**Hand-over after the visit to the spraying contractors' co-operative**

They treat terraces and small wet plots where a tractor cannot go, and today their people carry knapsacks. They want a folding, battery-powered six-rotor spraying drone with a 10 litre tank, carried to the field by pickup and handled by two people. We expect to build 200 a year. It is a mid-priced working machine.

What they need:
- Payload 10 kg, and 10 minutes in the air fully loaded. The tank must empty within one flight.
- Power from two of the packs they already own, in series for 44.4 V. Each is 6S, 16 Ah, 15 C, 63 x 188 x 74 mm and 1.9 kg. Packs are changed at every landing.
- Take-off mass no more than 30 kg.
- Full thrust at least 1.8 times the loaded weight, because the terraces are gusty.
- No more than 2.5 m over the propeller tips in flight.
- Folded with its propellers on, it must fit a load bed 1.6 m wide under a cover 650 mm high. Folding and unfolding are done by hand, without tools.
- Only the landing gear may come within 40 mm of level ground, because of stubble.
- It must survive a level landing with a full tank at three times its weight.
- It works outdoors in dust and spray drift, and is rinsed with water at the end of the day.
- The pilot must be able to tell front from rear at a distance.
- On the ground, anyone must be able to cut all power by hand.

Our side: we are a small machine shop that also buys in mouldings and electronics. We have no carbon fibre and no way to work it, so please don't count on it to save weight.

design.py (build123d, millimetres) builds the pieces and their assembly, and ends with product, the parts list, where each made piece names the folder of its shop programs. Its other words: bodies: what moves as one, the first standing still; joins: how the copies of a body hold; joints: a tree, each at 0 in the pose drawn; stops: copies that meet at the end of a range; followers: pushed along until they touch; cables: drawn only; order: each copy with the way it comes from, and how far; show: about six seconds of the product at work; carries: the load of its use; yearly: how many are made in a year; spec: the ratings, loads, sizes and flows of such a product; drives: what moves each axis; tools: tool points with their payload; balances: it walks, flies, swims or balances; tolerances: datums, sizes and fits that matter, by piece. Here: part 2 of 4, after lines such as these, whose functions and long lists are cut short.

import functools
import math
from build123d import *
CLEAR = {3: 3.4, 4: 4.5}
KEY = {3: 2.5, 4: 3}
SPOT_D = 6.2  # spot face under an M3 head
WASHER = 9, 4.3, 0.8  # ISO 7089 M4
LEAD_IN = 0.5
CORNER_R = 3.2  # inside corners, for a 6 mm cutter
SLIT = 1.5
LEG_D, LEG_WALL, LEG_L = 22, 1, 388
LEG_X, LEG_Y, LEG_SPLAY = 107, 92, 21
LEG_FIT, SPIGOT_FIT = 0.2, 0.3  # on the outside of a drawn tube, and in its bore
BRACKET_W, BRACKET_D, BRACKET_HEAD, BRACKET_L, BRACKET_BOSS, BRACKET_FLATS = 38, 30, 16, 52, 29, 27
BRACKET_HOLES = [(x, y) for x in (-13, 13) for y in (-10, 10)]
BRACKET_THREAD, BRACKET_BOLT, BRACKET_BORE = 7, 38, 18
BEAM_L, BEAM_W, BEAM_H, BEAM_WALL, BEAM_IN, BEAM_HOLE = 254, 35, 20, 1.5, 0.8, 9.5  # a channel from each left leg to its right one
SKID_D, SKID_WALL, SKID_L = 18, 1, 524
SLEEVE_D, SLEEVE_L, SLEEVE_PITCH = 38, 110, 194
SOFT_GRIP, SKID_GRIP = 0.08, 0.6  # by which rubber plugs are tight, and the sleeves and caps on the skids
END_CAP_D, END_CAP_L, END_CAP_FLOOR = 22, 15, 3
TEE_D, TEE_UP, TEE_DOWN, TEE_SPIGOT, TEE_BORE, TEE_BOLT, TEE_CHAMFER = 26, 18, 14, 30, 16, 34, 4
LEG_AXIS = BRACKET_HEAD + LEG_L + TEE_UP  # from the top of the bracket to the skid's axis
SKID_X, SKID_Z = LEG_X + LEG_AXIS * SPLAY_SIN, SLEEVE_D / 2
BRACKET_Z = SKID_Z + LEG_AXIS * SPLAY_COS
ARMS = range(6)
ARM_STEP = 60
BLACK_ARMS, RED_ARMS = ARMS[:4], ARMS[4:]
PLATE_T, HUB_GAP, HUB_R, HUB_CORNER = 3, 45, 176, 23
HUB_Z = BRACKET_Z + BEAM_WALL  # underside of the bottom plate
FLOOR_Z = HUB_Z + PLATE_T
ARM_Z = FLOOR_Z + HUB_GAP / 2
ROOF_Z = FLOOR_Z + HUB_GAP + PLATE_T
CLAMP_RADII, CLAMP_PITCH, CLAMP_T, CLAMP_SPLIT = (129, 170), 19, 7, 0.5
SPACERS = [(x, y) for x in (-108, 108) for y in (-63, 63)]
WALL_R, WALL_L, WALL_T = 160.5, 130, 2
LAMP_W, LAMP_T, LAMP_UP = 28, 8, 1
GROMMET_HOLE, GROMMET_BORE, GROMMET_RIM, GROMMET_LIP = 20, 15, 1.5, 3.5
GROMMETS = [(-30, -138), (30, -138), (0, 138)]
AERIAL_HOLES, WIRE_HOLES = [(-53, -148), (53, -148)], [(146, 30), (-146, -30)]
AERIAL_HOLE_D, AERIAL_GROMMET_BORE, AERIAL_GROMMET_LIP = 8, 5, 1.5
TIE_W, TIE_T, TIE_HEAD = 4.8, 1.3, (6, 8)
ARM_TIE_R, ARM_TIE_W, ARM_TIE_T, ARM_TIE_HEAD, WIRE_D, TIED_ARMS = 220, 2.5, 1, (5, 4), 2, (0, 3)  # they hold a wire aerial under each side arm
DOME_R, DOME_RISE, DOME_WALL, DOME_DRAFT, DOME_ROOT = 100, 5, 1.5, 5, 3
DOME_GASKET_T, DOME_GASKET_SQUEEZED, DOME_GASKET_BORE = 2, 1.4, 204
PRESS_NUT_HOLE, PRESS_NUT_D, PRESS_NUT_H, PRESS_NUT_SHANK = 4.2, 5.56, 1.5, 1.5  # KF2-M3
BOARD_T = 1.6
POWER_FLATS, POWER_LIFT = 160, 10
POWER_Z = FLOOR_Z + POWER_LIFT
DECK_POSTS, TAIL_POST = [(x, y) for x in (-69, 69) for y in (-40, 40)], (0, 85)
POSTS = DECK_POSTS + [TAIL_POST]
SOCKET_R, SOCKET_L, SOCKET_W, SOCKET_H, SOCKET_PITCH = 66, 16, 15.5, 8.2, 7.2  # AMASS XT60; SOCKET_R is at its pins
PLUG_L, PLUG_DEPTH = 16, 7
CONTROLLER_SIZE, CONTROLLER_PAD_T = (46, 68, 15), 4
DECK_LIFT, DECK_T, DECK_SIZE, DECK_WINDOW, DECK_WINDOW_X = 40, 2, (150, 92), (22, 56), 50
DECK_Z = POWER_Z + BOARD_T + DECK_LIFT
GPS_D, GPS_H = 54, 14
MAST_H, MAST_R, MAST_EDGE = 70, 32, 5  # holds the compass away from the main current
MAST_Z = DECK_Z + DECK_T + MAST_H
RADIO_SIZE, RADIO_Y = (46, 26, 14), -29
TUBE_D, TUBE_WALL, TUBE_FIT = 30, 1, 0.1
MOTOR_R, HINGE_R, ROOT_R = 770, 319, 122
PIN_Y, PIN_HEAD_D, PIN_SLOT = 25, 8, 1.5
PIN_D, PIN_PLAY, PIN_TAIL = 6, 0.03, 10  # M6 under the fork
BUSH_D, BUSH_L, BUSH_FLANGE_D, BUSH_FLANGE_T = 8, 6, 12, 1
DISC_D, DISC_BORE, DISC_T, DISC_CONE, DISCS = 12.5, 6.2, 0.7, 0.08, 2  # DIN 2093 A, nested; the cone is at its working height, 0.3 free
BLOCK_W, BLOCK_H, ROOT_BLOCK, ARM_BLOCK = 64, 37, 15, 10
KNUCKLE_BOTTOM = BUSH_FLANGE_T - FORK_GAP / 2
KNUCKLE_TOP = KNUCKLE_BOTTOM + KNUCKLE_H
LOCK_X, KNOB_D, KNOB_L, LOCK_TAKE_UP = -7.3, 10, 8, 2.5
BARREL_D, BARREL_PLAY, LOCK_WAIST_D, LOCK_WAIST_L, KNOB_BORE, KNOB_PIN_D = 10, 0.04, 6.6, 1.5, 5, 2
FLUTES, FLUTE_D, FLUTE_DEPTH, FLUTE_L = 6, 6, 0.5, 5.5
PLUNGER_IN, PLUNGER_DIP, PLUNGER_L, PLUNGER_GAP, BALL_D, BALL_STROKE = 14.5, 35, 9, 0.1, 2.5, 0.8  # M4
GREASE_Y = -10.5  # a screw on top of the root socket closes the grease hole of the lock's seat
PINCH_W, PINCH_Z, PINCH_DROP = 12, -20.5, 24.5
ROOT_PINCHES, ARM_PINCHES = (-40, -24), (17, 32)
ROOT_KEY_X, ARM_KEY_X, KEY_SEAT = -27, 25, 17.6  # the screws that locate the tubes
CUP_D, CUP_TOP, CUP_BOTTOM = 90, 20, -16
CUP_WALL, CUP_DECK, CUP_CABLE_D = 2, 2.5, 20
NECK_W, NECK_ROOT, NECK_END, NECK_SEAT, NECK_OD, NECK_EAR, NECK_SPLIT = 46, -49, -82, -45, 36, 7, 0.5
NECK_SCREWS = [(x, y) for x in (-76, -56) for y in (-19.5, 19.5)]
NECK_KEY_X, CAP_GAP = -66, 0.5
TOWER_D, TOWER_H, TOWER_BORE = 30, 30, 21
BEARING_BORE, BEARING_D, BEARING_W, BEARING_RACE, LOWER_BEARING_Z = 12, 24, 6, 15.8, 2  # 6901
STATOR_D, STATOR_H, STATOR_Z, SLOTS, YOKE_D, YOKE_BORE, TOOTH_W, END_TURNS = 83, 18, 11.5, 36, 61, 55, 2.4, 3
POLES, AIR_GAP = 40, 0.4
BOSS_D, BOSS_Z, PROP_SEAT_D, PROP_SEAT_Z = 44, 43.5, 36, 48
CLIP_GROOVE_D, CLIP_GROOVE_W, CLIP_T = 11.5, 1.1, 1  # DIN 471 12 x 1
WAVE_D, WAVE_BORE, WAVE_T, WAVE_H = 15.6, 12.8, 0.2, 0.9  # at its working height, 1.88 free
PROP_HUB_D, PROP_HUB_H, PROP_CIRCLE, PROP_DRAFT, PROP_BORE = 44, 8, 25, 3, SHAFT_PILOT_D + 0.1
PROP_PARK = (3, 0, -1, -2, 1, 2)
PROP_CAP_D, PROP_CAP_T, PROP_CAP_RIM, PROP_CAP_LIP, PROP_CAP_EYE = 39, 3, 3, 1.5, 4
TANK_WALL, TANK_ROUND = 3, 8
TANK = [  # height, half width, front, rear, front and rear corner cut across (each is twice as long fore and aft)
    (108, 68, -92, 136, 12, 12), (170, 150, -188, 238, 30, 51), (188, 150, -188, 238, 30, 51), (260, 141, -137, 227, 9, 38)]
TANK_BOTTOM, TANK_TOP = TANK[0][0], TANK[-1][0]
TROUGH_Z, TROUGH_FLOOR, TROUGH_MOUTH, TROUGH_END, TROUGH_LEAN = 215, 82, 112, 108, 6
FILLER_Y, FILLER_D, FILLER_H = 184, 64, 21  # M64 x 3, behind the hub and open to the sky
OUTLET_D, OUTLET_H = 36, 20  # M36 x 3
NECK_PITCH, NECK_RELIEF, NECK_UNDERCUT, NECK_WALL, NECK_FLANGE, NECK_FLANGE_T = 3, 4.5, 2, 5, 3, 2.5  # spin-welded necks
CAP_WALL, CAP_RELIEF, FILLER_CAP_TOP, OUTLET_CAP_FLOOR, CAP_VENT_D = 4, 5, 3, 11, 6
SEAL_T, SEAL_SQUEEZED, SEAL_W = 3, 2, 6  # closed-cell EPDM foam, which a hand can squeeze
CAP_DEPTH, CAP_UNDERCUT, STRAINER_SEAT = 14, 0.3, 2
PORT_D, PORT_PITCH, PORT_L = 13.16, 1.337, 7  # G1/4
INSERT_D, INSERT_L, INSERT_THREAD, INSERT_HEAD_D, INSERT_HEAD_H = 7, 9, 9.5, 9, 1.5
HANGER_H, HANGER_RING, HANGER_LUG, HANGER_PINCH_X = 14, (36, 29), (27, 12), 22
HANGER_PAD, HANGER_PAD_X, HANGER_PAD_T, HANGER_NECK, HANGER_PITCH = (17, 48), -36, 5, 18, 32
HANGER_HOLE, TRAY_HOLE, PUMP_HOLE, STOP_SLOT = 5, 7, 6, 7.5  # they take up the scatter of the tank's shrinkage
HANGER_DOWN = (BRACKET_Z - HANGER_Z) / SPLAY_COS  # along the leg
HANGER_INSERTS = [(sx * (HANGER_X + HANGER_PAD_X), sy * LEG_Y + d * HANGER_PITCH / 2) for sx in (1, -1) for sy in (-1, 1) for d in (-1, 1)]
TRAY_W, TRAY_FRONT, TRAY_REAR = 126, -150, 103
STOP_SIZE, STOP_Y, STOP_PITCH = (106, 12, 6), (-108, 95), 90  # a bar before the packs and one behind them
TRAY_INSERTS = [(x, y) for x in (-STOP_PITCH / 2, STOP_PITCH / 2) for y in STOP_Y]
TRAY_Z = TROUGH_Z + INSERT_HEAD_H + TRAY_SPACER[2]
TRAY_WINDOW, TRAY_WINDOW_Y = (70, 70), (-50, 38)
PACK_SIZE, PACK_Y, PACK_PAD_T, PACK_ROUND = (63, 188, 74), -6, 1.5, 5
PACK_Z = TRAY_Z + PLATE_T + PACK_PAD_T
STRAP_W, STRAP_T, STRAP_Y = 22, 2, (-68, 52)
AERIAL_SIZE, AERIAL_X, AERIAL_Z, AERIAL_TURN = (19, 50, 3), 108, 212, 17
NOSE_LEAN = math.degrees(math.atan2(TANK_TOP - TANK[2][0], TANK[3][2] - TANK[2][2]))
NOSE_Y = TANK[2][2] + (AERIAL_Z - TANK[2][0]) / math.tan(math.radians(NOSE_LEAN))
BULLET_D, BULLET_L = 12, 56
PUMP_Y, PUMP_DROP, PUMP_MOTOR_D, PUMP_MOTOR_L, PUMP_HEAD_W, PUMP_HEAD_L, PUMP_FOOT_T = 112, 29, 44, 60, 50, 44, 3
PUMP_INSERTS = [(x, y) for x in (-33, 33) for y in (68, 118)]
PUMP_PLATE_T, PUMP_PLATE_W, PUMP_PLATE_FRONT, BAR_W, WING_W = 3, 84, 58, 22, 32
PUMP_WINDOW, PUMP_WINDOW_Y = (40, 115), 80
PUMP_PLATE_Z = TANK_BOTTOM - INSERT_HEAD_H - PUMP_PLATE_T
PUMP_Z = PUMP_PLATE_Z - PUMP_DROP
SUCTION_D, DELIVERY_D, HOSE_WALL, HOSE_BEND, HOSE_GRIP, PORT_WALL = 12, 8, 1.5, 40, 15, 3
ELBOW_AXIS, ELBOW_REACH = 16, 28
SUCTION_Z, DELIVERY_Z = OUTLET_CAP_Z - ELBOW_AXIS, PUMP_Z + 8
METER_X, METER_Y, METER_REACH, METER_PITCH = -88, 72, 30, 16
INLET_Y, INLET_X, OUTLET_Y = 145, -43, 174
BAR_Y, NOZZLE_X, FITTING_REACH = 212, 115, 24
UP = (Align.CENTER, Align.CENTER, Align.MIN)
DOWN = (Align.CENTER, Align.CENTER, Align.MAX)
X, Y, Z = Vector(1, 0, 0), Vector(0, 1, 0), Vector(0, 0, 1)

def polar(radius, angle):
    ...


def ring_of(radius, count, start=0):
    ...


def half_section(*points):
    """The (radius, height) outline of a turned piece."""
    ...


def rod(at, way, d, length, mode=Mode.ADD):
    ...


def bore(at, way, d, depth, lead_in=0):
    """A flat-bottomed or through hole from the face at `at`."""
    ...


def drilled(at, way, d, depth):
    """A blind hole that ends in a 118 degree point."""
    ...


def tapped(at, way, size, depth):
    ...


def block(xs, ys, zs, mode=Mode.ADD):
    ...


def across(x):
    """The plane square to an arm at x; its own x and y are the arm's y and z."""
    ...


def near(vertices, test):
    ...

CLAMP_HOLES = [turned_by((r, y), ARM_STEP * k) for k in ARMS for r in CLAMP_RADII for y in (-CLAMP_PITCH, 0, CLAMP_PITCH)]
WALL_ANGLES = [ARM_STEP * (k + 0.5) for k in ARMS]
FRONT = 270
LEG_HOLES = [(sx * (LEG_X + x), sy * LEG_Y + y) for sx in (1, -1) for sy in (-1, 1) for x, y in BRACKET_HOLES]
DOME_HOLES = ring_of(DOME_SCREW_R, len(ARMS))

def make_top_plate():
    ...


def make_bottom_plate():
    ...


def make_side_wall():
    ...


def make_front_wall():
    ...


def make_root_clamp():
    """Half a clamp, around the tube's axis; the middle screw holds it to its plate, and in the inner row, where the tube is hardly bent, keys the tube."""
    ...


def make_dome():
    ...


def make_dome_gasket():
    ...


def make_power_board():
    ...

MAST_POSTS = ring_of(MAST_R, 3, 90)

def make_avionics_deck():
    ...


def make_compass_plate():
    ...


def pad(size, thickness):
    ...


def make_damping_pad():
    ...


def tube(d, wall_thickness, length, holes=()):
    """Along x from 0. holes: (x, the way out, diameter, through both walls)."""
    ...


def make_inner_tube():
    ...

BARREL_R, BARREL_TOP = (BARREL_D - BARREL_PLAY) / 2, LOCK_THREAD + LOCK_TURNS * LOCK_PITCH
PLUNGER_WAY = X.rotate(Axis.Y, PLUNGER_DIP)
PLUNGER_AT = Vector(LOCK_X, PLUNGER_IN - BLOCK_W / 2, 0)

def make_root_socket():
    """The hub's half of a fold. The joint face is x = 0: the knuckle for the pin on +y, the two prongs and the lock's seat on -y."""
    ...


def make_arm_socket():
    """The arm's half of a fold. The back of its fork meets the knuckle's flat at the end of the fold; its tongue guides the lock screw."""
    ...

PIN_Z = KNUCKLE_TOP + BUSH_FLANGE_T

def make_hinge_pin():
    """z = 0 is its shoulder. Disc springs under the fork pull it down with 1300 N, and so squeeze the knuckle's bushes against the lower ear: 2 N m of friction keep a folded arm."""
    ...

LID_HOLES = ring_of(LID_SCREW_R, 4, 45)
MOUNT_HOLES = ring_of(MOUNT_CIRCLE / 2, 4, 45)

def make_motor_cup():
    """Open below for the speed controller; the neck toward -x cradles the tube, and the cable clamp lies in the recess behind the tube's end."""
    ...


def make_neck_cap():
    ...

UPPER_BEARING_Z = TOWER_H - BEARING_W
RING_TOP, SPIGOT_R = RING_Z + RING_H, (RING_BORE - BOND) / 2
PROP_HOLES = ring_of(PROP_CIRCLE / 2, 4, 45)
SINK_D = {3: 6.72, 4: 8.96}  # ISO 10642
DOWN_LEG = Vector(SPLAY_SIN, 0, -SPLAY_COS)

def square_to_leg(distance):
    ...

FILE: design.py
def make_leg_bracket():
    """The origin is where the leg's axis meets its top face, which lies in the leg beam."""
    with BuildPart() as bracket:
        with BuildSketch():
            RectangleRounded(BRACKET_W, BRACKET_D, 4)
        extrude(amount=-BRACKET_L)
        split(bisect_by=square_to_leg(BRACKET_HEAD), keep=Keep.BOTTOM)
        with BuildSketch(square_to_leg(BRACKET_HEAD)):
            Circle(BRACKET_BOSS / 2)
            Rectangle(BRACKET_FLATS, BRACKET_W, mode=Mode.INTERSECT)
            Circle((LEG_D + LEG_FIT) / 2, mode=Mode.SUBTRACT)
        extrude(amount=BRACKET_L - BRACKET_HEAD)
        bore(DOWN_LEG * BRACKET_L, -DOWN_LEG, LEG_D + LEG_FIT, 1, LEAD_IN)
        bore(DOWN_LEG * BRACKET_HEAD, -DOWN_LEG, BRACKET_BORE, 2 * BRACKET_HEAD)
        bore(DOWN_LEG * BRACKET_BOLT - Y * BRACKET_D, Y, LEG_BOLT_HOLE, 2 * BRACKET_D)
        for x, y in BRACKET_HOLES:
            tapped((x, y, 0), -Z, 4, BRACKET_THREAD)
    return bracket.part


BEAM_Y = LEG_Y - BEAM_IN
BEAM_SCREWS = [(x, y - BEAM_Y) for x, y in LEG_HOLES if y > 0]
BEAM_HOLES = [(x, y - BEAM_Y) for x, y in CLAMP_HOLES + POSTS if abs(y - BEAM_Y) < BEAM_W / 2]  # over the hub's screws and nuts


def make_leg_beam():
    """Takes the splayed legs' bending off the bottom plate. z = 0 is the back of its web."""
    with BuildPart() as beam:
        with BuildSketch(Plane.YZ):
            Rectangle(BEAM_W, BEAM_H, align=(Align.CENTER, Align.MIN))
            with Locations((0, BEAM_WALL)):
                Rectangle(BEAM_W - 2 * BEAM_WALL, BEAM_H, align=(Align.CENTER, Align.MIN), mode=Mode.SUBTRACT)
        extrude(amount=BEAM_L / 2, both=True)
        for places, d in ((BEAM_SCREWS, CLEAR[4]), (BEAM_HOLES, BEAM_HOLE)):
            with Locations(*places):
                Hole(d / 2)
    return beam.part


LEG_BOLT_HOLE = 4.2
LEG_TUBE_HOLES = [(BRACKET_BOLT - BRACKET_HEAD, Y, LEG_BOLT_HOLE, True), (LEG_L + TEE_UP - TEE_BOLT, Y, LEG_BOLT_HOLE, True)]


def make_leg():
    return tube(LEG_D, LEG_WALL, LEG_L, LEG_TUBE_HOLES)


def make_skid():
    return tube(SKID_D, SKID_WALL, SKID_L)


SLEEVE_WALL = (SLEEVE_D - SKID_D + SKID_GRIP) / 2


def make_skid_sleeve():
    return tube(SLEEVE_D, SLEEVE_WALL, SLEEVE_L)


TEE_SPIGOT_R = (LEG_D - 2 * LEG_WALL - SPIGOT_FIT) / 2
TEE_TOP = TEE_UP + TEE_SPIGOT
TEE_OUTSIDE = [(TEE_D / 2 - TEE_CHAMFER, -TEE_DOWN), (TEE_D / 2, TEE_CHAMFER - TEE_DOWN), (TEE_D / 2, TEE_UP - 1), (TEE_D / 2 - 1, TEE_UP), (TEE_SPIGOT_R, TEE_UP), (TEE_SPIGOT_R, TEE_TOP - LEAD_IN), (TEE_SPIGOT_R - LEAD_IN, TEE_TOP)]


def make_skid_tee():
    """Its spigot, along z, plugs into the leg; the skid passes along y."""
    with BuildPart() as tee:
        revolve(half_section((0, -TEE_DOWN), *TEE_OUTSIDE, (0, TEE_TOP)), Axis.Z)
        drilled((0, 0, TEE_TOP), -Z, TEE_BORE, TEE_SPIGOT)
        bore((0, -TEE_D, 0), Y, SKID_D + LEG_FIT, 2 * TEE_D)
        bore((0, -TEE_D, TEE_BOLT), Y, LEG_BOLT_HOLE, 2 * TEE_D)
        bore((0, 0, 0), -Z, 4, TEE_DOWN)
    return tee.part


def make_tank_hanger():
    """A slit collar on the leg, with a pad that reaches over the tank's shoulder. The legs' splay and the tank's width set its height."""
    with BuildPart() as hanger:
        with BuildSketch() as collar:
            SlotOverall(*HANGER_RING)
            Rectangle(*HANGER_LUG, align=(Align.MIN, Align.CENTER))
            fillet(near(collar.vertices(), lambda x, y: abs(abs(y) - HANGER_LUG[1] / 2) < 0.01 and x < HANGER_LUG[0] - 1), CORNER_R)
        extrude(amount=HANGER_H / 2, both=True)
        with BuildSketch(Plane.XY.offset(-HANGER_H / 2)) as plan:
            SlotOverall(*HANGER_RING)
            Rectangle(-HANGER_PAD_X, HANGER_NECK, align=(Align.MAX, Align.CENTER))
            with Locations((HANGER_PAD_X, 0)):
                RectangleRounded(*HANGER_PAD, 3)
            fillet(near(plan.vertices(), lambda x, y: abs(abs(y) - HANGER_NECK / 2) < 0.01), CORNER_R)
        extrude(amount=HANGER_PAD_T)
        bore(DOWN_LEG * -HANGER_H * 2, DOWN_LEG, LEG_D + LEG_FIT, HANGER_H * 4)
        block((0, HANGER_LUG[0]), (-SLIT / 2, SLIT / 2), (-HANGER_H, HANGER_H), Mode.SUBTRACT)
        bore((HANGER_PINCH_X, 0, 0), -Y, CLEAR[3], HANGER_LUG[1])
        bore((HANGER_PINCH_X, -HANGER_LUG[1] / 2, 0), -Y, SPOT_D, HANGER_LUG[1])
        bore((HANGER_PINCH_X, 0, 0), Y, 3, HANGER_LUG[1])
        with Locations((HANGER_PAD_X, -HANGER_PITCH / 2), (HANGER_PAD_X, HANGER_PITCH / 2)):
            Hole(HANGER_HOLE / 2)
    return hanger.part


# ---------------------------------------------------------------- tank and spray gear

def tank_plan(row, inset):
    """The eight-sided outline at one of the rows, `inset` under the skin."""
    reach = lambda z, half, front, rear, nose, tail: (half, -front, rear, (2 * (half - nose) - front) / math.sqrt(5), (2 * (half - tail) + rear) / math.sqrt(5))
    here, way = TANK[row], 1 if row < 2 else -1
    if row in (1, 2):
        z, sides = here[0] + way * inset / (2 * row), [size - inset for size in reach(*here)]
    else:
        slopes = [(b - a) / abs(TANK[row + way][0] - here[0]) for a, b in zip(reach(*here), reach(*TANK[row + way]))]
        z, sides = here[0] + way * inset, [size + inset * (slope - math.hypot(1, slope)) for size, slope in zip(reach(*here), slopes)]
    half, front, rear, fore, aft = *sides[:3], sides[3] * math.sqrt(5), sides[4] * math.sqrt(5)
    side = [((fore - front) / 2, -front), (half, 2 * half - fore), (half, aft - 2 * half), ((aft - rear) / 2, rear)]
    return Face(Wire.make_polygon([(x, y, z) for x, y in side] + [(-x, y, z) for x, y in reversed(side)]))


def trough_plan(z, inset):
    depth = TANK_TOP - TROUGH_Z
    half, end = [low + (z - TROUGH_Z) * spread / depth + inset * math.hypot(1, spread / depth) for low, spread in ((TROUGH_FLOOR, TROUGH_MOUTH - TROUGH_FLOOR), (TROUGH_END, TROUGH_LEAN))]
    return Face(Wire.make_polygon([(half, -250, z), (half, end, z), (-half, end, z), (-half, -250, z)]))


def creases(solid):
    """The edges at which two faces meet at an angle."""
    faces = {}
    for face in solid.faces():
        for edge in face.edges():
            faces.setdefault(edge, []).append(face.normal_at(edge @ 0.5))
    return [edge for edge, normals in faces.items() if len(normals) == 2 and normals[0].get_angle(normals[1]) > 1]


@functools.cache
def tank_body(inset=0):
    """The faceted body with its trough, `inset` under the skin."""
    with BuildPart() as trough:
        loft([trough_plan(z, inset) for z in (TROUGH_Z - inset, TANK_TOP + 1)], ruled=True)
        fillet(trough.edges().filter_by(lambda edge: edge.center().Z < TANK_TOP and edge.center().Y > TANK[1][2]), TANK_ROUND + inset)
    with BuildPart() as body:
        loft([tank_plan(row, inset) for row in range(len(TANK))], ruled=True)
        fillet(body.edges(), TANK_ROUND - inset)
        add(trough.part, mode=Mode.SUBTRACT)
        fillet(creases(body.part), TANK_ROUND - inset)
    return body.part


def make_tank():
    """Each insert is set in a blind boss of the wall, so that only the two necks pass through it."""
    with BuildPart() as boss:
        Cylinder(INSERT_D / 2 + TANK_WALL, INSERT_L + TANK_WALL, align=DOWN)
        fillet(boss.edges().sort_by(Axis.Z)[0], TANK_WALL)
    with BuildPart() as tank:
        add(tank_body())
        add(tank_body(TANK_WALL), mode=Mode.SUBTRACT)
        for at, way in TANK_INSERTS:
            add(facing(Vector(at), way) * boss.part)
            bore(at, -way, INSERT_D, INSERT_L)
        for at, way, d in TANK_NECKS:
            bore(at, -way, d - 2 * NECK_UNDERCUT, 2 * TANK_WALL)
    return tank.part


NOSE_WAY = Z.rotate(Axis.X, NOSE_LEAN)
TANK_NECKS = [((0, FILLER_Y, TANK_TOP), Z, FILLER_D), ((0, 0, TANK_BOTTOM), -Z, OUTLET_D)]
TANK_INSERTS = [((*at, z), way) for places, z, way in ((HANGER_INSERTS, TANK_TOP, Z), (TRAY_INSERTS, TROUGH_Z, Z), (PUMP_INSERTS, TANK_BOTTOM, -Z)) for at in places]


def tank_neck(thread_d, height):
    """z = 0 is the tank's skin, to which the flange is spin-welded."""
    r, spigot, relief = thread_d / 2, thread_d / 2 - NECK_UNDERCUT, NECK_FLANGE_T + NECK_RELIEF
    with BuildPart() as neck:
        revolve(half_section((r - NECK_WALL, -TANK_WALL), (spigot - LEAD_IN, -TANK_WALL), (spigot, LEAD_IN - TANK_WALL), (spigot, 0), (r + NECK_FLANGE, 0), (r + NECK_FLANGE, NECK_FLANGE_T),
                             (spigot, NECK_FLANGE_T), (spigot, relief), (r, relief), (r, height - LEAD_IN), (r - LEAD_IN, height), (r - NECK_WALL, height)), Axis.Z)
    return neck.part


def make_filler_neck():
    return tank_neck(FILLER_D, FILLER_H)


def make_outlet_neck():
    return tank_neck(OUTLET_D, OUTLET_H)


def screw_cap(thread_d, floor):
    """Open toward +z; z = 0 is the outside of its floor."""
    height, r = floor + CAP_DEPTH, thread_d / 2
    with BuildPart() as cap:
        revolve(half_section((0, 0), (r + CAP_WALL - 1, 0), (r + CAP_WALL, 1), (r + CAP_WALL, height), (r, height), (r, floor + CAP_RELIEF),
                             (r + CAP_UNDERCUT, floor + CAP_RELIEF), (r + CAP_UNDERCUT, floor), (0, floor)), Axis.Z)
    return cap.part


def make_filler_cap():
    with BuildPart() as cap:
        add(screw_cap(FILLER_D, FILLER_CAP_TOP))
        Hole(CAP_VENT_D / 2)
    return cap.part


def make_outlet_cap():
    with BuildPart() as cap:
        add(screw_cap(OUTLET_D, OUTLET_CAP_FLOOR))
        Hole(PORT_D / 2)
        bore((0, 0, OUTLET_CAP_FLOOR), -Z, STRAINER_FLANGE, STRAINER_SEAT)
    return cap.part


def washer(outside, inside, thickness):
    with BuildPart() as ring:
        Cylinder(outside / 2, thickness, align=UP)
        Hole(inside / 2)
    return ring.part


def make_filler_seal():
    return washer(FILLER_D + 2 * CAP_UNDERCUT + SOFT_GRIP, FILLER_D - 2 * SEAL_W, SEAL_T)


def make_outlet_seal():
    return washer(OUTLET_D + 2 * CAP_UNDERCUT + SOFT_GRIP, OUTLET_D - 2 * SEAL_W, SEAL_T)


def make_battery_tray():
    with BuildPart() as tray:
        with BuildSketch():
            with Locations((0, (TRAY_FRONT + TRAY_REAR) / 2)):
                RectangleRounded(TRAY_W, TRAY_REAR - TRAY_FRONT, 5)
            with Locations(*[(0, y) for y in TRAY_WINDOW_Y]):
                RectangleRounded(*TRAY_WINDOW, 8, mode=Mode.SUBTRACT)
            with Locations(*TRAY_INSERTS):
                Circle(TRAY_HOLE / 2, mode=Mode.SUBTRACT)
        extrude(amount=PLATE_T)
    return tray.part


def make_pack_stop():
    with BuildPart() as stop:
        add(pad(STOP_SIZE, STOP_SIZE[2]))
        with BuildSketch():
            with GridLocations(STOP_PITCH, 0, 2, 1):
                SlotOverall(STOP_SLOT, CLEAR[4])
        extrude(amount=STOP_SIZE[2], mode=Mode.SUBTRACT)
    return stop.part


def make_pack_pad():
    return pad((TRAY_W - 4, PACK_SIZE[1] - 8), PACK_PAD_T)


METER_HOLES = [(METER_X, METER_Y + d * METER_PITCH / 2) for d in (-1, 1)]
BAR_HOLES = [(x, BAR_Y) for x in (-NOZZLE_X, NOZZLE_X, 0)]


def make_pump_plate():
    """Carries pump, flow meter, tee and the two nozzles under the tank."""
    with BuildPart() as plate:
        with BuildSketch() as plan:
            with Locations((0, PUMP_PLATE_FRONT)):
                Rectangle(PUMP_PLATE_W, BAR_Y - PUMP_PLATE_FRONT, align=(Align.CENTER, Align.MIN))
                Rectangle(BAR_W / 2 - METER_X, WING_W, align=(Align.MAX, Align.MIN))
            with Locations((0, BAR_Y)):
                Rectangle(2 * NOZZLE_X + BAR_W, BAR_W)
            fillet(plan.vertices(), 6)
            with Locations((0, PUMP_WINDOW_Y)):
                RectangleRounded(*PUMP_WINDOW, 8, align=(Align.CENTER, Align.MIN), mode=Mode.SUBTRACT)
            with Locations(*PUMP_INSERTS):
                Circle(PUMP_HOLE / 2, mode=Mode.SUBTRACT)
            with Locations(*METER_HOLES, *BAR_HOLES):
                Circle(CLEAR[4] / 2, mode=Mode.SUBTRACT)
        extrude(amount=PUMP_PLATE_T)
    return plate.part


# ---------------------------------------------------------------- bought parts

HEAD_D = {3: 5.5, 4: 7}
BUTTON = {3: (5.7, 1.65, 2), 4: (7.6, 2.2, 2.5)}  # ISO 7380: head across, high, key


def key_socket(top, key, depth):
    with BuildSketch(Plane.XY.offset(top - depth)) as hexagon:
        RegularPolygon(key / 2, 6, major_radius=False)
    return hexagon.sketch


def screw(standard, size, length):
    r, shank = size / 2, [(0, -length), (size / 2 - 0.35, -length), (size / 2, 0.35 - length)]
    if standard == "ISO4762":
        head, top, key = [(r, 0), (HEAD_D[size] / 2, 0), (HEAD_D[size] / 2, size - 0.3), (HEAD_D[size] / 2 - 0.3, size)], size, KEY[size]
    elif standard == "ISO7380":
        d, top, key = BUTTON[size]
        head = [(r, 0), (d / 2, 0), (d / 2, 0.15 * top), (0.45 * d, 0.45 * top), (0.35 * d, 0.8 * top), (0.25 * d, top)]
    elif standard == "ISO10642":
        head, top, key = [(r, r - SINK_D[size] / 2), (SINK_D[size] / 2, 0)], 0, BUTTON[size][2]
    else:
        head, top, key = [(r, 0)], 0, size / 2
    with BuildPart() as piece:
        revolve(half_section(*shank, *head, (0, top)), Axis.Z)
        extrude(key_socket(top, key, 0.4 * size), amount=size, mode=Mode.SUBTRACT)
    return piece.part


def nut(size, locking_height=0):
    flats, height = {3: (5.5, 2.4), 4: (7, 3.2), 6: (10, 5.2)}[size]
    with BuildPart() as piece:
        extrude(key_socket(0, flats, 0), amount=height)
        if locking_height:
            Cylinder(flats / 2 - 0.2, locking_height, align=UP)
        Hole(size / 2)
    return piece.part


def standoff(length, stud=0):
    with BuildPart() as post:
        extrude(key_socket(0, 5.5, 0), amount=length)
        bore((0, 0, length), -Z, 3, min(length, 10))
        rod((0, 0, 0), -Z, 3, stud) if stud else bore((0, 0, 0), Z, 3, min(length, 10))
    return post.part


def make_press_nut():
    """Its knurled shank cuts its way into the laminate."""
    with BuildPart() as piece:
        Cylinder(PRESS_NUT_D / 2, PRESS_NUT_H, align=UP)
        Cylinder(PRESS_NUT_HOLE / 2, PRESS_NUT_SHANK, align=DOWN)
        Hole(3 / 2)
    return piece.part


def make_hinge_bush():
    r, end = BUSH_D / 2, BUSH_FLANGE_T - BUSH_L
    with BuildPart() as bush:
        revolve(half_section((PIN_D / 2, end), (r - 0.3, end), (r, end + LEAD_IN), (r, 0), (BUSH_FLANGE_D / 2, 0), (BUSH_FLANGE_D / 2, BUSH_FLANGE_T), (PIN_D / 2, BUSH_FLANGE_T)), Axis.Z)
    return bush.part


def make_disc_spring():
    with BuildPart() as disc:
        revolve(half_section((DISC_D / 2, 0), (DISC_D / 2, DISC_T), (DISC_BORE / 2, DISC_T + DISC_CONE), (DISC_BORE / 2, DISC_CONE)), Axis.Z)
    return disc.part


def make_knob_pin():
    with BuildPart() as pin:
        with BuildSketch(Plane.YZ):
            Circle(KNOB_PIN_D / 2)
            Circle(KNOB_PIN_D / 2 - 0.4, mode=Mode.SUBTRACT)
            Rectangle(KNOB_PIN_D, 0.25, align=(Align.MIN, Align.CENTER), mode=Mode.SUBTRACT)
        extrude(amount=KNOB_D / 2, both=True)
    return pin.part


def make_plunger_body():
    """z = 0 is its nose."""
    with BuildPart() as body:
        Cylinder(4 / 2, PLUNGER_L, align=DOWN)
        Cylinder(BALL_D / 2 + 0.03, 0.6 * PLUNGER_L, align=DOWN, mode=Mode.SUBTRACT)
        with Locations((0, 0, -PLUNGER_L)):
            Box(4, 0.6, 0.7, align=UP, mode=Mode.SUBTRACT)
    return body.part


def make_plunger_ball():
    with BuildPart() as ball:
        Sphere(BALL_D / 2)
    return ball.part


def make_shaft_circlip():
    inner, lug, gap = CLIP_GROOVE_D / 2, 3.3, 3.3
    with BuildPart() as clip:
        with BuildSketch():
            with Locations((0, 0.36)):
                Circle(inner + 1.44)
            Rectangle(3 * gap, inner + lug, align=(Align.CENTER, Align.MAX))
            Circle(inner + lug, mode=Mode.INTERSECT)
            Circle(inner, mode=Mode.SUBTRACT)
            Rectangle(gap, inner + 2 * lug, align=(Align.CENTER, Align.MAX), mode=Mode.SUBTRACT)
            with Locations((-gap, -6.6), (gap, -6.6)):
                Circle(0.85, mode=Mode.SUBTRACT)
        extrude(amount=CLIP_T)
    return clip.part


def wave(radius):
    rise = (WAVE_H - WAVE_T) / 2
    return Edge.make_spline([(*polar(radius, angle), rise + polar(rise, 3 * angle)[0]) for angle in range(0, 360, 10)], periodic=True)


def make_wave_washer():
    """Takes up the shaft's end play and preloads both bearings."""
    with BuildPart() as spring:
        extrude(Face.make_surface_from_curves(wave(WAVE_BORE / 2), wave(WAVE_D / 2)), amount=WAVE_T, dir=Z)
    return spring.part


def make_bearing_inner():
    return washer(BEARING_RACE, BEARING_BORE, BEARING_W)


def make_bearing_outer():
    r, seal, race = BEARING_D / 2, BEARING_RACE / 2 + 0.1, BEARING_D / 2 - 1.9
    with BuildPart() as ring:
        revolve(half_section((r, 0), (r, BEARING_W), (race, BEARING_W), (race, BEARING_W - 0.3), (seal, BEARING_W - 0.3), (seal, 0.3), (race, 0.3), (race, 0)), Axis.Z)
    return ring.part


def make_stator():
    with BuildPart() as stator:
        with BuildSketch():
            Circle(STATOR_D / 2)
            Circle(STATOR_D / 2 - 1.2, mode=Mode.SUBTRACT)
            with PolarLocations(STATOR_D / 2, SLOTS, 180 / SLOTS):
                Rectangle(4, 1.8, mode=Mode.SUBTRACT)
            with PolarLocations((STATOR_D + YOKE_D - 3) / 4, SLOTS):
                Rectangle((STATOR_D - YOKE_D) / 2, TOOTH_W)
            Circle(YOKE_D / 2)
            Circle(YOKE_BORE / 2, mode=Mode.SUBTRACT)
            with PolarLocations((YOKE_BORE + TOWER_D) / 4, 4):
                Rectangle((YOKE_BORE - TOWER_D) / 2 + 2, 4)
            Circle(TOWER_D / 2 + 2.5)
            Circle(TOWER_D / 2, mode=Mode.SUBTRACT)
        extrude(amount=STATOR_H)
    return stator.part


COIL_IN, COIL_OUT, COIL_W = YOKE_D / 2 + 0.3, STATOR_D / 2 - 1.6, 5.1


def make_winding():
    """A coil on each tooth, and the ring of links under them."""
    with BuildPart() as coil:
        with BuildSketch(across(COIL_IN)):
            with Locations((0, STATOR_H / 2)):
                Rectangle(COIL_W, STATOR_H + 2 * END_TURNS - 2)
                Rectangle(TOOTH_W, STATOR_H, mode=Mode.SUBTRACT)
        extrude(amount=COIL_OUT - COIL_IN)
    with BuildPart() as winding:
        revolve(half_section((COIL_IN + 2, -END_TURNS), (COIL_OUT - 1, -END_TURNS), (COIL_OUT - 1, -1), (COIL_IN + 2, -1)), Axis.Z)
        with PolarLocations(0, SLOTS):
            add(coil.part)
    return winding.part


def make_magnet_ring():
    inside = STATOR_D / 2 + AIR_GAP
    with BuildPart() as magnets:
        with BuildSketch():
            Circle(SPIGOT_R)
            Circle(inside, mode=Mode.SUBTRACT)
            with PolarLocations(inside, POLES):
                Rectangle(3, 1.2, mode=Mode.SUBTRACT)
        extrude(amount=STATOR_H)
    return magnets.part


def case(size, corner=3, edge=1):
    with BuildPart() as box:
        with BuildSketch():
            RectangleRounded(*size[:2], corner)
        extrude(amount=size[2])
        chamfer(box.faces().sort_by(Axis.Z)[-1].edges(), edge)
    return box.part


def make_flight_controller():
    with BuildPart() as unit:
        add(case(CONTROLLER_SIZE))
        for side in (-1, 1):  # a row of keyed sockets in each end
            for x in (-14, 0, 14):
                block((x - 5.5, x + 5.5), (side * CONTROLLER_SIZE[1] / 2, side * (CONTROLLER_SIZE[1] / 2 - 3)), (4, 11), Mode.SUBTRACT)
    return unit.part


def make_satellite_receiver():
    with BuildPart() as puck:
        Cylinder(GPS_D / 2, GPS_H, align=UP)
        fillet(puck.faces().sort_by(Axis.Z)[-1].edges(), 6)
    return puck.part


def make_status_lamp():
    with BuildPart() as lamp:
        add(case((LAMP_W, LAMP_W, LAMP_T)))
        with BuildSketch(Plane.XY.offset(LAMP_T)):
            RectangleRounded(LAMP_W - 7, LAMP_W - 7, 2)
            Circle(3, mode=Mode.SUBTRACT)
        extrude(amount=-1, mode=Mode.SUBTRACT)
    return lamp.part


def make_aerial():
    return case(AERIAL_SIZE, 1.5, 0.5)


def plug_outline(x, grow=0):
    """An XT60 shell: two of its corners are cut, so that it mates one way only."""
    with BuildSketch(across(x)) as shell:
        Rectangle(SOCKET_W + 2 * grow, SOCKET_H + 2 * grow)
        chamfer(near(shell.vertices(), lambda y, z: y > 0), 2.4 + grow)
    return shell.sketch


def make_arm_power_socket():
    with BuildPart() as socket:
        extrude(plug_outline(0), amount=SOCKET_L)
        extrude(plug_outline(SOCKET_L - PLUG_DEPTH, -1), amount=PLUG_DEPTH, mode=Mode.SUBTRACT)
    return socket.part


def make_arm_power_plug():
    with BuildPart() as plug:
        extrude(plug_outline(0), amount=PLUG_L)
        extrude(plug_outline(-PLUG_DEPTH, -0.98), amount=PLUG_DEPTH)
    return plug.part


def make_bullet_plug():
    r, h = BULLET_D / 2, BULLET_L / 2
    with BuildPart() as plug:
        revolve(half_section((0, -h), (r - 2, -h), (r, 8 - h), (r, -0.4), (r - 0.5, 0), (r, 0.4), (r, h - 14), (r - 2, h), (0, h)), Axis.Z)
    return plug.part


def grommet(hole_d, bore_d, lip):
    r, hole = hole_d / 2 + GROMMET_RIM, hole_d / 2
    with BuildPart() as ring:
        revolve(half_section((bore_d / 2, -lip), (r, -lip), (r, 0), (hole, 0), (hole, PLATE_T), (r, PLATE_T), (r, PLATE_T + lip), (bore_d / 2, PLATE_T + lip)), Axis.Z)
    return ring.part


def cable_tie(pitch, d):
    """Drawn tight round two leads; it bears on their grommet when they are pulled."""
    with BuildPart() as tie:
        with BuildSketch():
            SlotCenterToCenter(pitch, d + 2 * TIE_T)
            with Locations(((pitch + d) / 2, 0)):
                Rectangle(*TIE_HEAD, align=(Align.MIN, Align.CENTER))
            SlotCenterToCenter(pitch, d, mode=Mode.SUBTRACT)
        extrude(amount=TIE_W)
    return tie.part


def make_arm_tie():
    """Round the tube, along x, and the wire under it; its head lies under the wire."""
    with BuildSketch(Plane.YZ) as held:
        Circle(TUBE_D / 2)
        with Locations((0, -(TUBE_D + WIRE_D) / 2)):
            Circle(WIRE_D / 2 + 0.1)
            Rectangle(1, WIRE_D, align=(Align.CENTER, Align.MIN))
    with BuildPart() as tie:
        with BuildSketch(Plane.YZ):
            Circle(TUBE_D / 2 + ARM_TIE_T)
            with Locations((0, -TUBE_D / 2)):
                Rectangle(ARM_TIE_HEAD[0], WIRE_D + ARM_TIE_HEAD[1], align=(Align.CENTER, Align.MAX))
        extrude(amount=ARM_TIE_W / 2, both=True)
        extrude(held.sketch, amount=ARM_TIE_W, both=True, mode=Mode.SUBTRACT)
    return tie.part


def make_end_cap():
    with BuildPart() as cap:
        Cylinder(END_CAP_D / 2, END_CAP_L, align=UP)
        fillet(cap.faces().sort_by(Axis.Z)[-1].edges(), 3)
        bore((0, 0, 0), Z, SKID_D - SKID_GRIP, END_CAP_L - END_CAP_FLOOR)
    return cap.part


def make_tank_insert():
    with BuildPart() as insert:
        Cylinder(INSERT_HEAD_D / 2, INSERT_HEAD_H, align=UP)
        Cylinder(INSERT_D / 2, INSERT_L, align=DOWN)
        bore((0, 0, INSERT_HEAD_H), -Z, 4, INSERT_THREAD)
    return insert.part


def make_battery_pack():
    with BuildPart() as pack:
        Box(*PACK_SIZE, align=UP)
        fillet(pack.edges(), PACK_ROUND)
    return pack.part


def make_battery_strap():
    """Round both packs and the tray; z = 0 is the tray's underside."""
    with BuildPart() as strap:
        with BuildSketch(Plane.XZ) as inside:
            Rectangle(TRAY_W, PLATE_T + PACK_PAD_T + PACK_SIZE[2], align=(Align.CENTER, Align.MIN))
            fillet(near(inside.vertices(), lambda x, z: z > 1), PACK_ROUND)
            offset(amount=STRAP_T)
        extrude(amount=STRAP_W / 2, both=True)
        with BuildSketch(Plane.XZ):
            add(inside.sketch_local)
            offset(amount=-STRAP_T, kind=Kind.INTERSECTION)
        extrude(amount=STRAP_W, both=True, mode=Mode.SUBTRACT)
    return strap.part

def port(at, way, hose):
    """A push-in socket whose mouth is at `at` and looks along `way`."""
    rod(at, -way, hose + 2 * PORT_WALL, HOSE_GRIP + 2)
    rod(Vector(at) - way * 2, -way, hose + 2 * PORT_WALL + 2, 3)


def passage(at, way, hose, length):
    bore(at, -way, hose, HOSE_GRIP)
    bore(at, -way, hose - 2 * HOSE_WALL, length)


PUMP_INLET, PUMP_OUTLET = (INLET_X, INLET_Y - PUMP_Y, SUCTION_Z - PUMP_Z), (0, OUTLET_Y - PUMP_Y, DELIVERY_Z - PUMP_Z)


def make_pump_body():
    """The origin is on the shaft, where the motor meets the head."""
    half = PUMP_HEAD_W / 2
    with BuildPart() as pump:
        with BuildSketch(Plane.XZ):
            RectangleRounded(PUMP_HEAD_W, PUMP_HEAD_W, 6)
        extrude(amount=-PUMP_HEAD_L)
        rod((0, 0, 0), -Y, PUMP_MOTOR_D, PUMP_MOTOR_L)
        ys = [y - PUMP_Y for _, y in PUMP_INSERTS]
        block((-PUMP_PLATE_W / 2 + 2, PUMP_PLATE_W / 2 - 2), (min(ys) - 7, max(ys) + 7), (PUMP_DROP - PUMP_FOOT_T, PUMP_DROP))
        block((-8, 8), (min(ys), max(ys)), (half - 6, PUMP_DROP))
        for at, way, size in ((PUMP_INLET, -X, SUCTION_D), (PUMP_OUTLET, Y, DELIVERY_D)):
            rod(at, -way, size + 2, 2 * HOSE_GRIP)
            port(at, way, size)
        for x, z in ring_of(half + 1, 4, 45):
            rod((x, PUMP_HEAD_L, z), Y, 6, 2)
        bore((0, -PUMP_MOTOR_L, 0), Y, 5.05, PUMP_MOTOR_L + 3)  # bearings
        bore((0, -6, 0), -Y, 31, PUMP_MOTOR_L - 12)  # armature
        bore((0, 2, 0), Y, 26, 16)  # eccentric
        passage(PUMP_INLET, -X, SUCTION_D, -INLET_X)
        passage(PUMP_OUTLET, Y, DELIVERY_D, OUTLET_Y - INLET_Y)
        bore((0, INLET_Y - PUMP_Y - 7, 0), Y, 38, 14)  # chamber over the diaphragm
        for x, y in PUMP_INSERTS:
            bore((x, y - PUMP_Y, PUMP_DROP), -Z, PUMP_HOLE, PUMP_FOOT_T)
    return pump.part


def make_pump_rotor():
    with BuildPart() as rotor:
        rod((0, -PUMP_MOTOR_L, 0), Y, 5, PUMP_MOTOR_L + 15)
        rod((0, -6.1, 0), -Y, 30, PUMP_MOTOR_L - 12.2)
        rod((0, 6, 1.5), Y, 19, 8)
    return rotor.part


def make_flow_meter():
    top = PUMP_PLATE_Z - SUCTION_Z
    with BuildPart() as meter:
        Cylinder(17, 24)
        block((-5, 5), (-METER_PITCH / 2 - 5, METER_PITCH / 2 + 5), (0, top))
        for way in (Y, -Y):
            port(way * METER_REACH, way, SUCTION_D)
        for way in (Y, -Y):
            passage(way * METER_REACH, way, SUCTION_D, METER_REACH)
        Cylinder(12, 12, mode=Mode.SUBTRACT)
        for _, y in METER_HOLES:
            bore((0, y - METER_Y, top), -Z, 4, FITTING_THREAD)
    return meter.part


FITTING_THREAD, FITTING_TOP = 11, PUMP_PLATE_Z - DELIVERY_Z


def make_outlet_elbow():
    mouth = (-ELBOW_REACH, 0, -ELBOW_AXIS)
    with BuildPart() as elbow:
        Cylinder(PORT_D / 2, PORT_L, align=UP)
        extrude(key_socket(0, 19, 5), amount=5)
        Cylinder(SUCTION_D / 2 + PORT_WALL, ELBOW_AXIS + SUCTION_D / 2 + PORT_WALL + 1, align=DOWN)
        rod(mouth, X, SUCTION_D + 2 * PORT_WALL - 1, ELBOW_REACH)
        port(mouth, -X, SUCTION_D)
        passage(mouth, -X, SUCTION_D, ELBOW_REACH)
        bore((0, 0, PORT_L), -Z, SUCTION_D - 2 * HOSE_WALL + 0.5, PORT_L + ELBOW_AXIS + SUCTION_D / 2)
    return elbow.part


def make_hose_tee():
    with BuildPart() as tee:
        rod((0, 0, -8), Z, 16, FITTING_TOP + 8)
        for way in (X, -X, -Y):
            rod((0, 0, 0), way, DELIVERY_D + 2, FITTING_REACH - HOSE_GRIP)
            port(way * FITTING_REACH, way, DELIVERY_D)
        for way in (X, -X, -Y):
            passage(way * FITTING_REACH, way, DELIVERY_D, FITTING_REACH)
        bore((0, 0, FITTING_TOP), -Z, 4, FITTING_THREAD)
    return tee.part


NOZZLE_DROP, TIP_L = 22, 16


def make_nozzle_body():
    """The hose comes from -x; the anti-drip valve is under the cap at +x."""
    with BuildPart() as body:
        rod((0, 0, -NOZZLE_DROP), Z, 18, FITTING_TOP + NOZZLE_DROP)
        port(-X * FITTING_REACH, -X, DELIVERY_D)
        rod((0, 0, 0), X, 15, 14)
        rod((12, 0, 0), X, 22, 14)
        passage(-X * FITTING_REACH, -X, DELIVERY_D, FITTING_REACH + 12)
        bore((0, 0, 0), -Z, 6, NOZZLE_DROP)
        bore((0, 0, FITTING_TOP), -Z, 4, FITTING_THREAD)
    return body.part


def make_nozzle_tip():
    with BuildPart() as tip:
        revolve(half_section((9, 8), (12, 8), (12, -4), (6, -4), (5, 8 - TIP_L), (0.8, 8 - TIP_L), (0.8, 10 - TIP_L), (3, -3), (3, 0), (9, 0)), Axis.Z)
        block((-12, 12), (-0.8, 0.8), (8 - TIP_L, 9.5 - TIP_L), Mode.SUBTRACT)
        block((-16, -11), (-1.5, 1.5), (-4, 8))
        block((11, 16), (-1.5, 1.5), (-4, 8))
    return tip.part


def make_vent_valve():
    """Lets air in as the tank drains, and no liquid out; z = 0 is the outside of the cap, the bill points to +z."""
    r, wall = CAP_VENT_D / 2, FILLER_CAP_TOP
    with BuildPart() as valve:
        revolve(half_section((1.5, -1), (r + 2, -1), (r + 2, 0), (r, 0), (r, wall), (r + 0.8, wall), (r - 0.5, wall + 2), (1.2, wall + 8), (0.5, wall + 8), (1.5, wall + 2)), Axis.Z)
    return valve.part


STRAINER_D, STRAINER_H, STRAINER_FLANGE = 22, 28, 28


def make_strainer():
    with BuildPart() as strainer:
        Cylinder(STRAINER_D / 2, STRAINER_H, align=UP)
        Cylinder(STRAINER_FLANGE / 2 - 0.1, STRAINER_SEAT, align=UP)
        bore((0, 0, 0), Z, STRAINER_D - 2, STRAINER_H - 1)
        with PolarLocations(STRAINER_D / 2, 12):
            with Locations((0, 0, STRAINER_H / 2 + 1)):
                Box(4, 2, STRAINER_H - 8, mode=Mode.SUBTRACT)
    return strainer.part


def hose(d, *corners):
    with BuildPart() as piece:
        with BuildLine() as path:
            FilletPolyline(*corners, radius=HOSE_BEND) if len(corners) > 2 else Line(*corners)
        with BuildSketch(Plane(corners[0], z_dir=Vector(corners[1]) - Vector(corners[0]))):
            Circle(d / 2)
            Circle(d / 2 - HOSE_WALL, mode=Mode.SUBTRACT)
        sweep(path=path.line)
    return piece.part


def make_tank_hose():
    return hose(SUCTION_D, (HOSE_GRIP - ELBOW_REACH, 0, 0), (METER_X, 0, 0), (METER_X, METER_Y - METER_REACH + HOSE_GRIP, 0))


def make_suction_hose():
    return hose(SUCTION_D, (METER_X, METER_Y + METER_REACH - HOSE_GRIP, 0), (METER_X, INLET_Y, 0), (INLET_X + HOSE_GRIP, INLET_Y, 0))


def make_delivery_hose():
    return hose(DELIVERY_D, (0, OUTLET_Y - HOSE_GRIP, 0), (0, BAR_Y - FITTING_REACH + HOSE_GRIP, 0))


def make_nozzle_hose():
    return hose(DELIVERY_D, (FITTING_REACH - HOSE_GRIP, 0, 0), (NOZZLE_X - FITTING_REACH + HOSE_GRIP, 0, 0))


# ---------------------------------------------------------------- where things stand

def facing(at, way):
    """Puts a part at `at` with its z along `way`: a screw's head, a nut's top."""
    return Plane(Vector(at), z_dir=way).location


def point(place, *at):
    return tuple(round(v, 3) for v in (place * Pos(*at)).position)


def heading(place, way):
    return tuple(round(v, 5) for v in (place * Pos(way)).position - place.position)


ARM = [Rot(0, 0, ARM_STEP * k) * Pos(0, 0, ARM_Z) for k in ARMS]
HINGE = [arm * Pos(HINGE_R, 0, 0) for arm in ARM]
CUP = [arm * Pos(MOTOR_R, 0, 0) for arm in ARM]
LOCK = [hinge * Plane((LOCK_X, -BLOCK_W / 2, 0), PLUNGER_WAY, -Y).location for hinge in HINGE]
PLUNGER = [hinge * facing(PLUNGER_AT + PLUNGER_WAY * (BARREL_D / 2 + PLUNGER_GAP), -PLUNGER_WAY) for hinge in HINGE]
BALL_OUT = BARREL_D / 2 + PLUNGER_GAP - BARREL_R + FLUTE_DEPTH  # at the bottom of a flute
PIN_FOOT = [hinge * facing((0, PIN_Y, -BLOCK_H / 2), -Z) for hinge in HINGE]
MOTOR = [cup * Pos(0, 0, CUP_TOP) for cup in CUP]
ROTOR = [motor * Rot(0, 0, park) for motor, park in zip(MOTOR, PROP_PARK)]
CLOCKWISE, ANTICLOCKWISE = ARMS[::2], ARMS[1::2]
CLAMP = [arm * Pos(r, 0, 0) for arm in ARM for r in CLAMP_RADII]
WALL = {angle: Rot(0, 0, angle + 90) * Pos(0, WALL_T / 2 - WALL_R, ARM_Z) * Rot(90, 0, 0) for angle in WALL_ANGLES}
SOCKET = [Rot(0, 0, ARM_STEP * k) * Pos(SOCKET_R - 2, 0, POWER_Z + BOARD_T + SOCKET_H / 2) for k in ARMS]
DOME_Z = ROOF_Z + DOME_GASKET_SQUEEZED
CONTROLLER_Z = POWER_Z + BOARD_T + CONTROLLER_PAD_T
SIDE = [Rot(0, 0, 0), Rot(0, 0, 180)]
LEG_TOP = [side * Pos(LEG_X, y, BRACKET_Z) for side in SIDE for y in (-LEG_Y, LEG_Y)]
HANGER = [top * Pos(DOWN_LEG * HANGER_DOWN) for top in LEG_TOP]
TEE = [top * Pos(DOWN_LEG * LEG_AXIS) * Rot(0, -LEG_SPLAY, 0) for top in LEG_TOP]
SKID = [side * Pos(SKID_X, 0, SKID_Z) * Rot(0, 0, 90) for side in SIDE]
PACK = [Pos(side * PACK_SIZE[0] / 2, PACK_Y, PACK_Z) for side in (-1, 1)]
FILLER_CAP = Pos(0, FILLER_Y, TANK_TOP + FILLER_H + SEAL_SQUEEZED + FILLER_CAP_TOP) * Rot(180, 0, 0)
NOZZLE = [Pos(0, BAR_Y, DELIVERY_Z) * side * Pos(NOZZLE_X, 0, 0) for side in SIDE]
AERIAL = [Pos(side * AERIAL_X, NOSE_Y, AERIAL_Z) * Rot(NOSE_LEAN, 0, 0) * Rot(0, 0, -side * AERIAL_TURN) for side in (-1, 1)]

# Pack leads: x where each leaves its pack, at the front of its loop and in its grommet; its colour
LEADS = [(-24, -38, -33.5, "black"), (-8, -10, -26.5, "red"), (24, 38, 26.5, "black"), (52, 74, 33.5, "red")]
LEAD_D, LEAD_Z, LOOP_Y, LOOP_Z = 6, PACK_Z + 16, -160, 266
TAIL_LEAD_D, TAIL_PITCH = 4, 5  # the leads to pump and flow meter
LEAD_WAY = [(Vector(hole, GROMMETS[0][1], HUB_Z - 30) - Vector(loop, LOOP_Y, LOOP_Z)).normalized() for _, loop, hole, _ in LEADS]
BULLET = [facing(Vector(lead[1], LOOP_Y, LOOP_Z) + way * (BULLET_L / 2 + 4), way) for lead, way in zip(LEADS, LEAD_WAY)]

# Screws that have no lock nut go in with medium thread lock; those of the dome, which it would craze, have a nylon patch.
SCREWS = {  # name: standard, size, length, places
    "Clamp bolt": ("ISO4762", 3, 55, [clamp * Pos(0, y, ROOF_Z - ARM_Z) for clamp in CLAMP for y in (-CLAMP_PITCH, CLAMP_PITCH)]),
    "Upper clamp screw": ("ISO4762", 3, 12, [clamp * Pos(0, 0, ROOF_Z - ARM_Z) for clamp in CLAMP[::2]]),
    "Lower clamp screw": ("ISO4762", 3, 12, [clamp * facing((0, 0, HUB_Z - ARM_Z), -Z) for clamp in CLAMP[::2]]),
    "Outer clamp screw": ("ISO4762", 3, 10, [clamp * facing(way * (ROOF_Z - ARM_Z), way) for way in (Z, -Z) for clamp in CLAMP[1::2]]),
    "Upper spacer screw": ("ISO4762", 3, 8, [Pos(x, y, ROOF_Z) for x, y in SPACERS]),
    "Lower spacer screw": ("ISO4762", 3, 8, [facing((x, y, HUB_Z), -Z) for x, y in SPACERS + POSTS]),
    "Deck screw": ("ISO4762", 3, 8, [Pos(x, y, DECK_Z + DECK_T) for x, y in DECK_POSTS]),
    "Mast screw": ("ISO4762", 3, 8, [facing((x, y, z), way) for z, way in ((MAST_Z + DECK_T, Z), (DECK_Z, -Z)) for x, y in MAST_POSTS]),
    "Board screw": ("ISO4762", 3, 6, [Pos(*TAIL_POST, POWER_Z + BOARD_T)]),
    "Dome screw": ("ISO7380", 3, 8, [Pos(x, y, DOME_Z + DOME_WALL) for x, y in DOME_HOLES]),
    "Root pinch screw": ("ISO4762", 3, 12, [hinge * facing((x, -PINCH_W / 2, PINCH_Z), -Y) for hinge in HINGE for x in ROOT_PINCHES]),
    "Arm pinch screw": ("ISO4762", 3, 12, [hinge * facing((x, -PINCH_W / 2, PINCH_Z), -Y) for hinge in HINGE for x in ARM_PINCHES]),
    "Root key screw": ("ISO7380", 3, 4, [hinge * Pos(ROOT_KEY_X, 0, KEY_SEAT) for hinge in HINGE]),
    "Grease screw": ("ISO7380", 3, 4, [hinge * Pos(LOCK_X, GREASE_Y, BLOCK_H / 2) for hinge in HINGE]),
    "Arm key screw": ("ISO7380", 3, 4, [hinge * facing((ARM_KEY_X, -KEY_SEAT, 0), -Y) for hinge in HINGE]),
    "Cup key screw": ("ISO7380", 3, 4, [cup * facing((NECK_KEY_X, 0, -KEY_SEAT), -Z) for cup in CUP]),
    "Neck screw": ("ISO4762", 3, 12, [cup * Pos(x, y, NECK_EAR) for cup in CUP for x, y in NECK_SCREWS]),
    "Lid screw": ("ISO7380", 3, 10, [cup * facing((x, y, CUP_BOTTOM), -Z) for cup in CUP for x, y in LID_HOLES]),
    "Motor screw, thread lock": ("ISO4762", 4, 12, [motor * facing((x, y, -CUP_DECK), -Z) for motor in MOTOR for x, y in MOUNT_HOLES]),
    "Propeller screw": ("ISO10642", 3, 20, [rotor * Pos(x, y, PROP_SEAT_Z + PROP_HUB_H + PROP_CAP_T) for rotor in ROTOR for x, y in PROP_HOLES]),
    "Bracket screw": ("ISO7380", 4, 10, [top * Pos(x, y, BEAM_WALL + PLATE_T) for top in LEG_TOP for x, y in BRACKET_HOLES]),
    "Leg bolt": ("ISO4762", 4, 35, [top * facing(DOWN_LEG * BRACKET_BOLT + Y * end * BRACKET_FLATS / 2, Y * end) for top, end in zip(LEG_TOP, (-1, 1, -1, 1))]),
    "Tee bolt": ("ISO4762", 4, 30, [tee * facing((0, end * LEG_D / 2, TEE_BOLT), Y * end) for tee, end in zip(TEE, (-1, 1, -1, 1))]),
    "Skid set screw": ("ISO4026", 4, 5, [tee * facing((0, 0, -SKID_D / 2 - 5), -Z) for tee in TEE]),
    "Hanger pinch screw": ("ISO4762", 3, 12, [hanger * facing((HANGER_PINCH_X, -HANGER_LUG[1] / 2, 0), -Y) for hanger in HANGER]),
    "Tank screw": ("ISO7380", 4, 12, [Pos(x, y, TANK_TOP + INSERT_HEAD_H + HANGER_PAD_T) for x, y in HANGER_INSERTS]),
    "Tray screw": ("ISO7380", 4, 20, [Pos(x, y, TRAY_Z + PLATE_T + STOP_SIZE[2] + WASHER[2]) for x, y in TRAY_INSERTS]),
    "Pump screw": ("ISO7380", 4, 12, [facing((x, y, PUMP_PLATE_Z - PUMP_FOOT_T - WASHER[2]), -Z) for x, y in PUMP_INSERTS]),
    "Fitting screw": ("ISO7380", 4, 12, [Pos(x, y, PUMP_PLATE_Z + PUMP_PLATE_T) for x, y in METER_HOLES + BAR_HOLES]),
}


def screws(name):
    *kind, places = SCREWS[name]
    return copies(screw(*kind), places)


def copies(piece, places, then=Location()):
    return [place * then * piece for place in places]


def pick(places, arms):
    return [places[k] for k in arms]


if __name__ == "__main__":
    root_clamp, root_socket, arm_socket, motor_cup, neck_cap = make_root_clamp(), make_root_socket(), make_arm_socket(), make_motor_cup(), make_neck_cap()
    bullet_plug, bearing_seats = make_bullet_plug(), [motor * Pos(0, 0, z) for motor in MOTOR for z in (LOWER_BEARING_Z, UPPER_BEARING_Z)]
    assembly = Compound(children=[
        Pos(0, 0, HUB_Z) * make_bottom_plate(),  # Bottom plate-1
        Pos(0, 0, ROOF_Z - PLATE_T) * make_top_plate(),  # Top plate-1
        *copies(make_side_wall(), [WALL[angle] for angle in WALL_ANGLES if angle != FRONT]),  # Side wall
        WALL[FRONT] * make_front_wall(),  # Front wall-1
        *copies(root_clamp, CLAMP + [clamp * Rot(180, 0, 0) for clamp in CLAMP]),  # Root clamp
        *copies(standoff(HUB_GAP), [Pos(x, y, FLOOR_Z) for x, y in SPACERS]),  # Hub spacer
        *copies(grommet(GROMMET_HOLE, GROMMET_BORE, GROMMET_LIP), [Pos(x, y, HUB_Z) for x, y in GROMMETS]),  # Grommet
        *copies(grommet(AERIAL_HOLE_D, AERIAL_GROMMET_BORE, AERIAL_GROMMET_LIP), [Pos(x, y, HUB_Z) for x, y in AERIAL_HOLES + WIRE_HOLES]),  # Aerial grommet
        *copies(cable_tie(LEADS[3][2] - LEADS[2][2], LEAD_D), [Pos(x, y, FLOOR_Z + GROMMET_LIP) * side for (x, y), side in zip(GROMMETS, SIDE)]),  # Pack lead tie
        Pos(*GROMMETS[2], FLOOR_Z + GROMMET_LIP) * cable_tie(TAIL_PITCH, TAIL_LEAD_D),  # Tail lead tie-1
        *copies(make_press_nut(), [facing((x, y, ROOF_Z - PLATE_T), -Z) for x, y in DOME_HOLES]),  # Press nut
        Pos(0, 0, ROOF_Z) * make_dome_gasket(),  # Dome gasket-1
        Pos(0, 0, DOME_Z) * make_dome(),  # Dome-1
        *copies(standoff(POWER_LIFT), [Pos(x, y, FLOOR_Z) for x, y in POSTS]),  # Board standoff
        Pos(0, 0, POWER_Z) * make_power_board(),  # Power board-1
        *copies(make_arm_power_socket(), SOCKET),  # Arm power socket
        *copies(make_arm_power_plug(), SOCKET, Pos(SOCKET_L, 0, 0)),  # Arm power plug
        Pos(0, 0, POWER_Z + BOARD_T) * make_damping_pad(),  # Damping pad-1
        Pos(0, 0, CONTROLLER_Z) * make_flight_controller(),  # Flight controller-1
        *copies(standoff(DECK_LIFT, 6), [Pos(x, y, POWER_Z + BOARD_T) for x, y in DECK_POSTS]),  # Deck standoff
        Pos(0, 0, DECK_Z) * make_avionics_deck(),  # Avionics deck-1
        *copies(standoff(MAST_H), [Pos(x, y, DECK_Z + DECK_T) for x, y in MAST_POSTS]),  # Mast standoff
        Pos(0, 0, MAST_Z) * make_compass_plate(),  # Compass plate-1
        Pos(0, 0, MAST_Z + DECK_T) * make_satellite_receiver(),  # Satellite receiver-1
        Pos(0, RADIO_Y, DECK_Z + DECK_T) * case(RADIO_SIZE),  # Radio receiver-1
        WALL[FRONT] * Pos(0, LAMP_UP, WALL_T) * make_status_lamp(),  # Status lamp-1
        *copies(make_inner_tube(), ARM, Pos(ROOT_R, 0, 0)),  # Inner tube
        *copies(make_arm_tie(), pick(ARM, TIED_ARMS), Pos(ARM_TIE_R, 0, 0)),  # Arm tie
        *copies(root_socket, pick(HINGE, BLACK_ARMS)),  # Root socket
        *copies(root_socket, pick(HINGE, RED_ARMS)),  # Red root socket
        *copies(arm_socket, pick(HINGE, BLACK_ARMS)),  # Arm socket
        *copies(arm_socket, pick(HINGE, RED_ARMS)),  # Red arm socket
        *copies(make_hinge_pin(), HINGE, Pos(0, PIN_Y, PIN_Z)),  # Hinge pin
        *copies(make_hinge_bush(), [hinge * facing((0, PIN_Y, z), way) for hinge in HINGE for z, way in ((KNUCKLE_BOTTOM, -Z), (KNUCKLE_TOP, Z))]),  # Hinge bush
